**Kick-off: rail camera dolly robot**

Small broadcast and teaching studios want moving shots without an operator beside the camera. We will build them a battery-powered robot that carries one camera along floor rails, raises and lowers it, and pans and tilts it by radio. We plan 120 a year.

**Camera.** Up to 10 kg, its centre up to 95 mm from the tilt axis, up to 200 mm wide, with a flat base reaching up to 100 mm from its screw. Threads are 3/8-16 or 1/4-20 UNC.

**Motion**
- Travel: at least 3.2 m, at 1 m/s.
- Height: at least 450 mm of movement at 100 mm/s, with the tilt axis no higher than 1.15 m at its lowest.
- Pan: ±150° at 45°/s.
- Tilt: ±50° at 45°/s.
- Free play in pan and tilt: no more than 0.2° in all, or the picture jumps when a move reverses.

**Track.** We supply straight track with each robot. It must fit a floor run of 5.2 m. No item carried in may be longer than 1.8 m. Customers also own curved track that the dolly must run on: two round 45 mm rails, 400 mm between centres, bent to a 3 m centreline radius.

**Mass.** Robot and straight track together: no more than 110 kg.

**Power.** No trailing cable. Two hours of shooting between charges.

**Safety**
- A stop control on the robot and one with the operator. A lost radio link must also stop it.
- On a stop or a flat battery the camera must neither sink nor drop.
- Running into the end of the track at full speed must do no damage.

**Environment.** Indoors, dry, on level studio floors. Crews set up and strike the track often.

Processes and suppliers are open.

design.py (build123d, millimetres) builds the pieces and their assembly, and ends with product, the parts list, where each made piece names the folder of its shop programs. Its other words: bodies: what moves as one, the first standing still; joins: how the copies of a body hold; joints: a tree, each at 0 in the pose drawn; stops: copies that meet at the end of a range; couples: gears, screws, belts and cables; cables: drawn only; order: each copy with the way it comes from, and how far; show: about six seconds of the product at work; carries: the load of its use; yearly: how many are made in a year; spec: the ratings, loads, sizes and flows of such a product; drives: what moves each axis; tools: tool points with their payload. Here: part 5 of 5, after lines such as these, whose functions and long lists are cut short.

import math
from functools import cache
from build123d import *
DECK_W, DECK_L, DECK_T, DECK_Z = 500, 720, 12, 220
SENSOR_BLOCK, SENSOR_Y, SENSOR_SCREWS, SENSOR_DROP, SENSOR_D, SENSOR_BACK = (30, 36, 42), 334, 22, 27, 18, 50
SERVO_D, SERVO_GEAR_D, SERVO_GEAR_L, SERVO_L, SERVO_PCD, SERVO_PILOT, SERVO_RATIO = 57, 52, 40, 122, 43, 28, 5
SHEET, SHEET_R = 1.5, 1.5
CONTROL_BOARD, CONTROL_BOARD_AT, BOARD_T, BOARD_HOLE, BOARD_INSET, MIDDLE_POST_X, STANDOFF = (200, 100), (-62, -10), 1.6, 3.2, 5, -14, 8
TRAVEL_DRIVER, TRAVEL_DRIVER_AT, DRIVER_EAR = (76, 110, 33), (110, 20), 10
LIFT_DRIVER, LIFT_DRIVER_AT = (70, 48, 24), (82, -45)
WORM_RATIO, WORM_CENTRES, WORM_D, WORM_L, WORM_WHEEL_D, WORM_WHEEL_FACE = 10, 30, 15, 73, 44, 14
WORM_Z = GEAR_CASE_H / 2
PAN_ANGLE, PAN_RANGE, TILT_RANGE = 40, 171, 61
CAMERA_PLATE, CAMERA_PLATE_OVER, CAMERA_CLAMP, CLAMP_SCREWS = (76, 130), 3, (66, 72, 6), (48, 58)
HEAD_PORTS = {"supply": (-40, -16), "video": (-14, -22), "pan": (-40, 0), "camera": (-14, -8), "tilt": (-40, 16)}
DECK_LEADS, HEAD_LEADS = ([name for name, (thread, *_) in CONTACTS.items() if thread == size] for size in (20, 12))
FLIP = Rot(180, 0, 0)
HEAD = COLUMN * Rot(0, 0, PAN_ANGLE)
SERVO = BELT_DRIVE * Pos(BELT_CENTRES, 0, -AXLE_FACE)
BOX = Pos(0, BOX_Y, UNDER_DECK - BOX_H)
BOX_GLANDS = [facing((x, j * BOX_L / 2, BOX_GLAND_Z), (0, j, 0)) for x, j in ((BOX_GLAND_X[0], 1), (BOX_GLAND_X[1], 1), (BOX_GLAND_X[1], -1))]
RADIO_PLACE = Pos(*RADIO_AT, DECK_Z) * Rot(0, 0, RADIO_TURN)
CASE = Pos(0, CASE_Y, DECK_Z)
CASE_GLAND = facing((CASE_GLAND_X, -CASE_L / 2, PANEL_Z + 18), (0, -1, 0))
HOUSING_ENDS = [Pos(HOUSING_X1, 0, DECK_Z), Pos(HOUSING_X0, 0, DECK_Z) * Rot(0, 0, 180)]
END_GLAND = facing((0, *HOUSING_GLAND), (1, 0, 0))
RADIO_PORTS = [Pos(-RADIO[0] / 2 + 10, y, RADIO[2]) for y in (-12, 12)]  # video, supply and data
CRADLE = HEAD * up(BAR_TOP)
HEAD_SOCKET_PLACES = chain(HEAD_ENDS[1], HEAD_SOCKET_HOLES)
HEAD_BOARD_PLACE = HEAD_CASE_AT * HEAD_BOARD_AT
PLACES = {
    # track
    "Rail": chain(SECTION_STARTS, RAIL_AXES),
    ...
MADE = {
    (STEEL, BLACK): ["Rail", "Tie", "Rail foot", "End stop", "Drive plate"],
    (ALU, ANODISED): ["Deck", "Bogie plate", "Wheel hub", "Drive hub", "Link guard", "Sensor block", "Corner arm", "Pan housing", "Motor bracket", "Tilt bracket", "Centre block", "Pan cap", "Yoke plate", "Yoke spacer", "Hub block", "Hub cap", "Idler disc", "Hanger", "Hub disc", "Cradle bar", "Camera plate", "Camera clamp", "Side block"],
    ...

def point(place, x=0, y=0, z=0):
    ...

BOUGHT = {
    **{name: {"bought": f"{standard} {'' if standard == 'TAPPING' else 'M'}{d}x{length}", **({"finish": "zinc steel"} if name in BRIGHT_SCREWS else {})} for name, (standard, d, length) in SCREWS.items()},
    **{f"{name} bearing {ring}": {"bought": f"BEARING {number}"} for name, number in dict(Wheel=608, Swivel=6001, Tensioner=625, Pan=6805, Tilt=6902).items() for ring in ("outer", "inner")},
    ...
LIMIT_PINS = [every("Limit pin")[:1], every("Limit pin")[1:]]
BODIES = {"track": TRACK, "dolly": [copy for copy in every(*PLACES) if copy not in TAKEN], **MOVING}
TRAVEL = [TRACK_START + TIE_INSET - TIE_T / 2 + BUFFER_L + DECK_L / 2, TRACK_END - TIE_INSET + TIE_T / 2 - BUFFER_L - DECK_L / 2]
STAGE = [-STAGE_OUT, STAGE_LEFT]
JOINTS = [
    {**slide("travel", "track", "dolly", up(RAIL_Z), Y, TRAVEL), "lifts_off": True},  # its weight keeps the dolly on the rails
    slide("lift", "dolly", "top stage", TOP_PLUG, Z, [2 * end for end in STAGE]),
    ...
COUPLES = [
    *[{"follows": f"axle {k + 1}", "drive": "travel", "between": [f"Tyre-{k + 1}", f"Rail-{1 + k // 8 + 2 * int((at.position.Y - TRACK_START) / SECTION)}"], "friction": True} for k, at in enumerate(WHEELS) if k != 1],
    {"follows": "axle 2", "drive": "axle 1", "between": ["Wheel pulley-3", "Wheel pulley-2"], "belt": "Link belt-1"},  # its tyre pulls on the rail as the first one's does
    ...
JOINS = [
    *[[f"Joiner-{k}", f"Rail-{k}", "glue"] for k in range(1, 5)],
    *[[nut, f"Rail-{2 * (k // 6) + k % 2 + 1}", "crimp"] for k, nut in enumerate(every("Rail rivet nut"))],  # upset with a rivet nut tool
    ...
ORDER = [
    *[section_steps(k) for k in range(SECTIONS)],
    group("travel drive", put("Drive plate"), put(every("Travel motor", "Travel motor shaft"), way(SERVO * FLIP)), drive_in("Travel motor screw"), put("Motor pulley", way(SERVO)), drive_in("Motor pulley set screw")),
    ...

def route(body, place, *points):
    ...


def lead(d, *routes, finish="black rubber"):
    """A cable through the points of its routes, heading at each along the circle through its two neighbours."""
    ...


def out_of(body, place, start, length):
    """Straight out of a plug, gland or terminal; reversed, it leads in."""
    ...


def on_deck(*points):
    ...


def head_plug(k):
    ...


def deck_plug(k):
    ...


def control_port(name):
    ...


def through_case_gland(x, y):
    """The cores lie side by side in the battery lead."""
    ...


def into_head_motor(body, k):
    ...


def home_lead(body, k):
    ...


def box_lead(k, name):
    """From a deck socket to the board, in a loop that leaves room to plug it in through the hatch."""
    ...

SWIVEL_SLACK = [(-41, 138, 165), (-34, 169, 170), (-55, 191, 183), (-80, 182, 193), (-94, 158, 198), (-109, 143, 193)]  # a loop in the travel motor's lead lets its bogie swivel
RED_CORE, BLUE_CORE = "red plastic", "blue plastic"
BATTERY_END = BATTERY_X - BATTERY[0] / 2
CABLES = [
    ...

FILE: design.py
    lead(4, head_plug(4), route("yoke", HEAD, (-236, 24, 945), (-256, 28, 925), (-300, 38, 962), (-302, 46, 992), (-261, 60, 1020), (-190, 84, 1048), (-162, 118, 1090), (-168, 152, 1160)), into_head_motor("yoke", 1)),
    lead(4, deck_plug(1), on_deck((-20, -152, 296), (-48, -172, 308), (-74, -205, 336), (-84, -228, 318), (-62, -236, 300)), out_of("dolly", RADIO_PLACE * RADIO_PORTS[1], 7, 8)[::-1]),
    lead(7, deck_plug(2), on_deck((38, -146, 325), (45, -150, 364), (75, -156, 381), (112, -166, 362), (134, -178, 312), (112, -184, 268), (58, -180, 266), (-13, -176, 268), (-84, -168, 268), (-129, -110, 279), (-148, -40, 305), (-141, 40, 312)), out_of("dolly", CASE * CASE_GLAND, -8, 50)[::-1]),
    lead(6, deck_plug(3), on_deck((88, -140, 294), (57, -130, 302), (0, -122, 289), (-44, -116, 272), (-40, -111, 234), (4, -114, 232), (85, -112, 268), (152, -110, 275), (196, -60, 286), (214, 5, 302), (206, 38, 311), (188, 45, 312)), out_of("dolly", HOUSING_ENDS[0] * END_GLAND * FLIP, -20, 30),
         on_deck((148, 45, 312), (120, 32, 310), (110, -15, 290), (110, -32, 262), (110, -32, DECK_Z + LIFT_DRIVER[2]))),
    # battery case: pack to fuse to switch to lead, return, stop loop, charging
    lead(3, route("dolly", CASE, (BATTERY_END, 25, 62), (-142, 25, 62)), finish=RED_CORE),
    lead(3, route("dolly", CASE, (-148, 25, 56.5), (-148, 25, 50), (-143, 14, 36), (-129, 0, 42), (-134, -9, 56), (-150, -10, 58)), finish=RED_CORE),
    lead(3, route("dolly", CASE, (-150, -10, 67), (-143, -10, 67), (-129, -21, 72), (-128, -60, 84)), through_case_gland(-1.6, -1.2), finish=RED_CORE),
    lead(3, route("dolly", CASE, (BATTERY_END, -60, 66), (-108, -60, 66), (-124, -72, 72)), through_case_gland(1.6, -1.2), finish=BLUE_CORE),
    lead(1.5, route("dolly", CASE, (-143, -42, 62), (-143, -35, 62), (-143, -28, 54), (-143, -36, 46), (-147, -60, 47), (-155, -78, 58), (-152, -85, 76)), through_case_gland(-1, 1.6)),
    lead(1.5, route("dolly", CASE, (-143, -68, 62), (-143, -75, 62), (-142, -83, 69), (-141.6, -89, 77)), through_case_gland(1, 1.6)),
    *[lead(2, route("dolly", CASE, (-172.5, 60, z), (BATTERY_END, 60, z)), finish=core) for z, core in ((60, BLUE_CORE), (64, RED_CORE))],
    # control box: deck sockets, travel driver and motor, end sensors
    *[box_lead(k, name.lower()) for k, name in enumerate(DECK_LEADS)],
    lead(5, control_port("travel power"), route("dolly", BOX, (22, 28, 50), (52, 38, 66), (78, 45, 46), (78, 45, SHEET + TRAVEL_DRIVER[2]))),
    lead(3, control_port("travel bus"), route("dolly", BOX, (-78, 24, 50), (0, 6, 62), (62, -2, 58), (78, -2, 40), (78, -2, SHEET + TRAVEL_DRIVER[2]))),
    lead(6, route("dolly", BOX, (79, 70, SHEET + TRAVEL_DRIVER[2]), (79, 70, 44), (56, 72, 68), (-18, 76, 76), (-46, 94, 92)), out_of("dolly", BOX * BOX_GLANDS[0], -10, 32), on_deck(*SWIVEL_SLACK), route("bogie 1", SERVO, (0, 0, -SERVO_L - 3), (0, 0, -SERVO_L))),
    lead(4, control_port("front sensor"), route("dolly", BOX, (-104, 22, 66), (-40, -18, 92), (16, -70, 95)), out_of("dolly", BOX * BOX_GLANDS[2], -16, 44), out_of("dolly", PLACES["End sensor"][0] * FLIP, SENSOR_BACK, 20)[::-1]),
    lead(4, control_port("rear sensor"), route("dolly", BOX, (-126, 32, 70), (-56, 48, 100), (12, 76, 97)), out_of("dolly", BOX * BOX_GLANDS[1], -16, 44), out_of("dolly", PLACES["End sensor"][1] * FLIP, SENSOR_BACK, 20)[::-1]),
    # lift housing: motor with brake and encoder, home sensor
    lead(5, on_deck((112, -60, DECK_Z + LIFT_DRIVER[2]), (112, -60, 252), (118, -47, 272), (126, -24, 266), (128, -8, 254), (128, WORM_CENTRES - 28, DECK_Z + WORM_Z))),
    lead(2.5, out_of("dolly", PLACES["Lift home sensor"][0] * FLIP, 28, 16), on_deck((-8, -45, 238), (30, -45, 234), (LIFT_DRIVER_AT[0] - LIFT_DRIVER[0] / 2, -45, 234))),
    # head: sockets to board, home sensors to the motors' plugs
    *[lead(3, out_of("yoke", socket * FLIP, 8, 3), route("yoke", HEAD_BOARD_PLACE, (x - 15, y, 17 + 7 * (k % 2)), (x, y, 3), (x, y, BOARD_T))) for k, (socket, (x, y)) in enumerate(zip(HEAD_SOCKET_PLACES, HEAD_PORTS.values()))],
    home_lead("top stage", 0),
    home_lead("yoke", 1),
]

product = {
    "name": "Rail camera dolly robot",
    "yearly": 120,
    "pieces": {**{name: {"folder": name.lower().replace(" ", "_"), "material": material, "finish": finish} for (material, finish), names in MADE.items() for name in names}, **BOUGHT},
    "bodies": BODIES,
    "joins": JOINS,
    "joints": JOINTS,
    "couples": COUPLES,
    "stops": [
        *[{"joint": "travel", "at": end, "between": ["Deck-1", f"Buffer rod-{k + 1}"]} for k, end in enumerate(TRAVEL)],
        {"joint": "lift", "at": 2 * STAGE[0], "between": ["Upper nut-1", "Lower nut-1"]},
        {"joint": "lift", "at": 2 * STAGE[1], "between": ["Upper nut-1", "Hollow screw-1"]},
        *[{"joint": "pan", "at": end, "between": ["Limit pin-1", "Motor bracket-1"]} for end in (-PAN_RANGE, PAN_RANGE)],
        *[{"joint": "tilt", "at": end, "between": [pin, "Tilt bracket-1"]} for end, pin in zip((TILT_RANGE, -TILT_RANGE), LIMIT_PINS[1])],
    ],
    "drives": [
        {"joint": "travel", "by": ["Travel motor-1", "Travel motor shaft-1"], "rated": 45, "peak": 70, "speed": 1000},  # 10:1 gives 76 N; two tyres under 50 N each grip 70
        {"joint": "lift", "by": ["Lift motor-1", "Lift motor shaft-1"], "rated": 400, "peak": 700, "speed": 100, "brake": True},  # 10:1 worm, 20 mm a turn of the screws
        {"joint": "pan", "by": ["Head motor-1", "Head motor shaft-1"], "rated": 5.5, "peak": 11, "speed": 45},
        {"joint": "tilt", "by": ["Tilt motor-1", "Tilt motor shaft-1"], "rated": 9.5, "peak": 15, "speed": 45, "brake": True},  # 118:18 gives 10 N m: 10 kg with its centre 95 off the axis
    ],
    "tools": [{"on": "Camera plate-1", "at": point(CRADLE, z=CAMERA_PLATE_OVER), "payload_kg": 10}],
    "carries": [{"on": ["Camera plate-1"], "newtons": 100}],
    "cables": CABLES,
    "order": ORDER,
    "show": [
        {"move": {"travel": 700, "lift": 330, "pan": -40, "tilt": -25}, "seconds": 3.5},
        {"move": {"travel": 250, "lift": 60, "pan": 60, "tilt": 40}, "seconds": 3},
        {"move": {"travel": 0, "lift": 0, "pan": 0, "tilt": 0}, "seconds": 1.5},
    ],
    "spec": {"grams": 87000, "volts": 25.9},
}
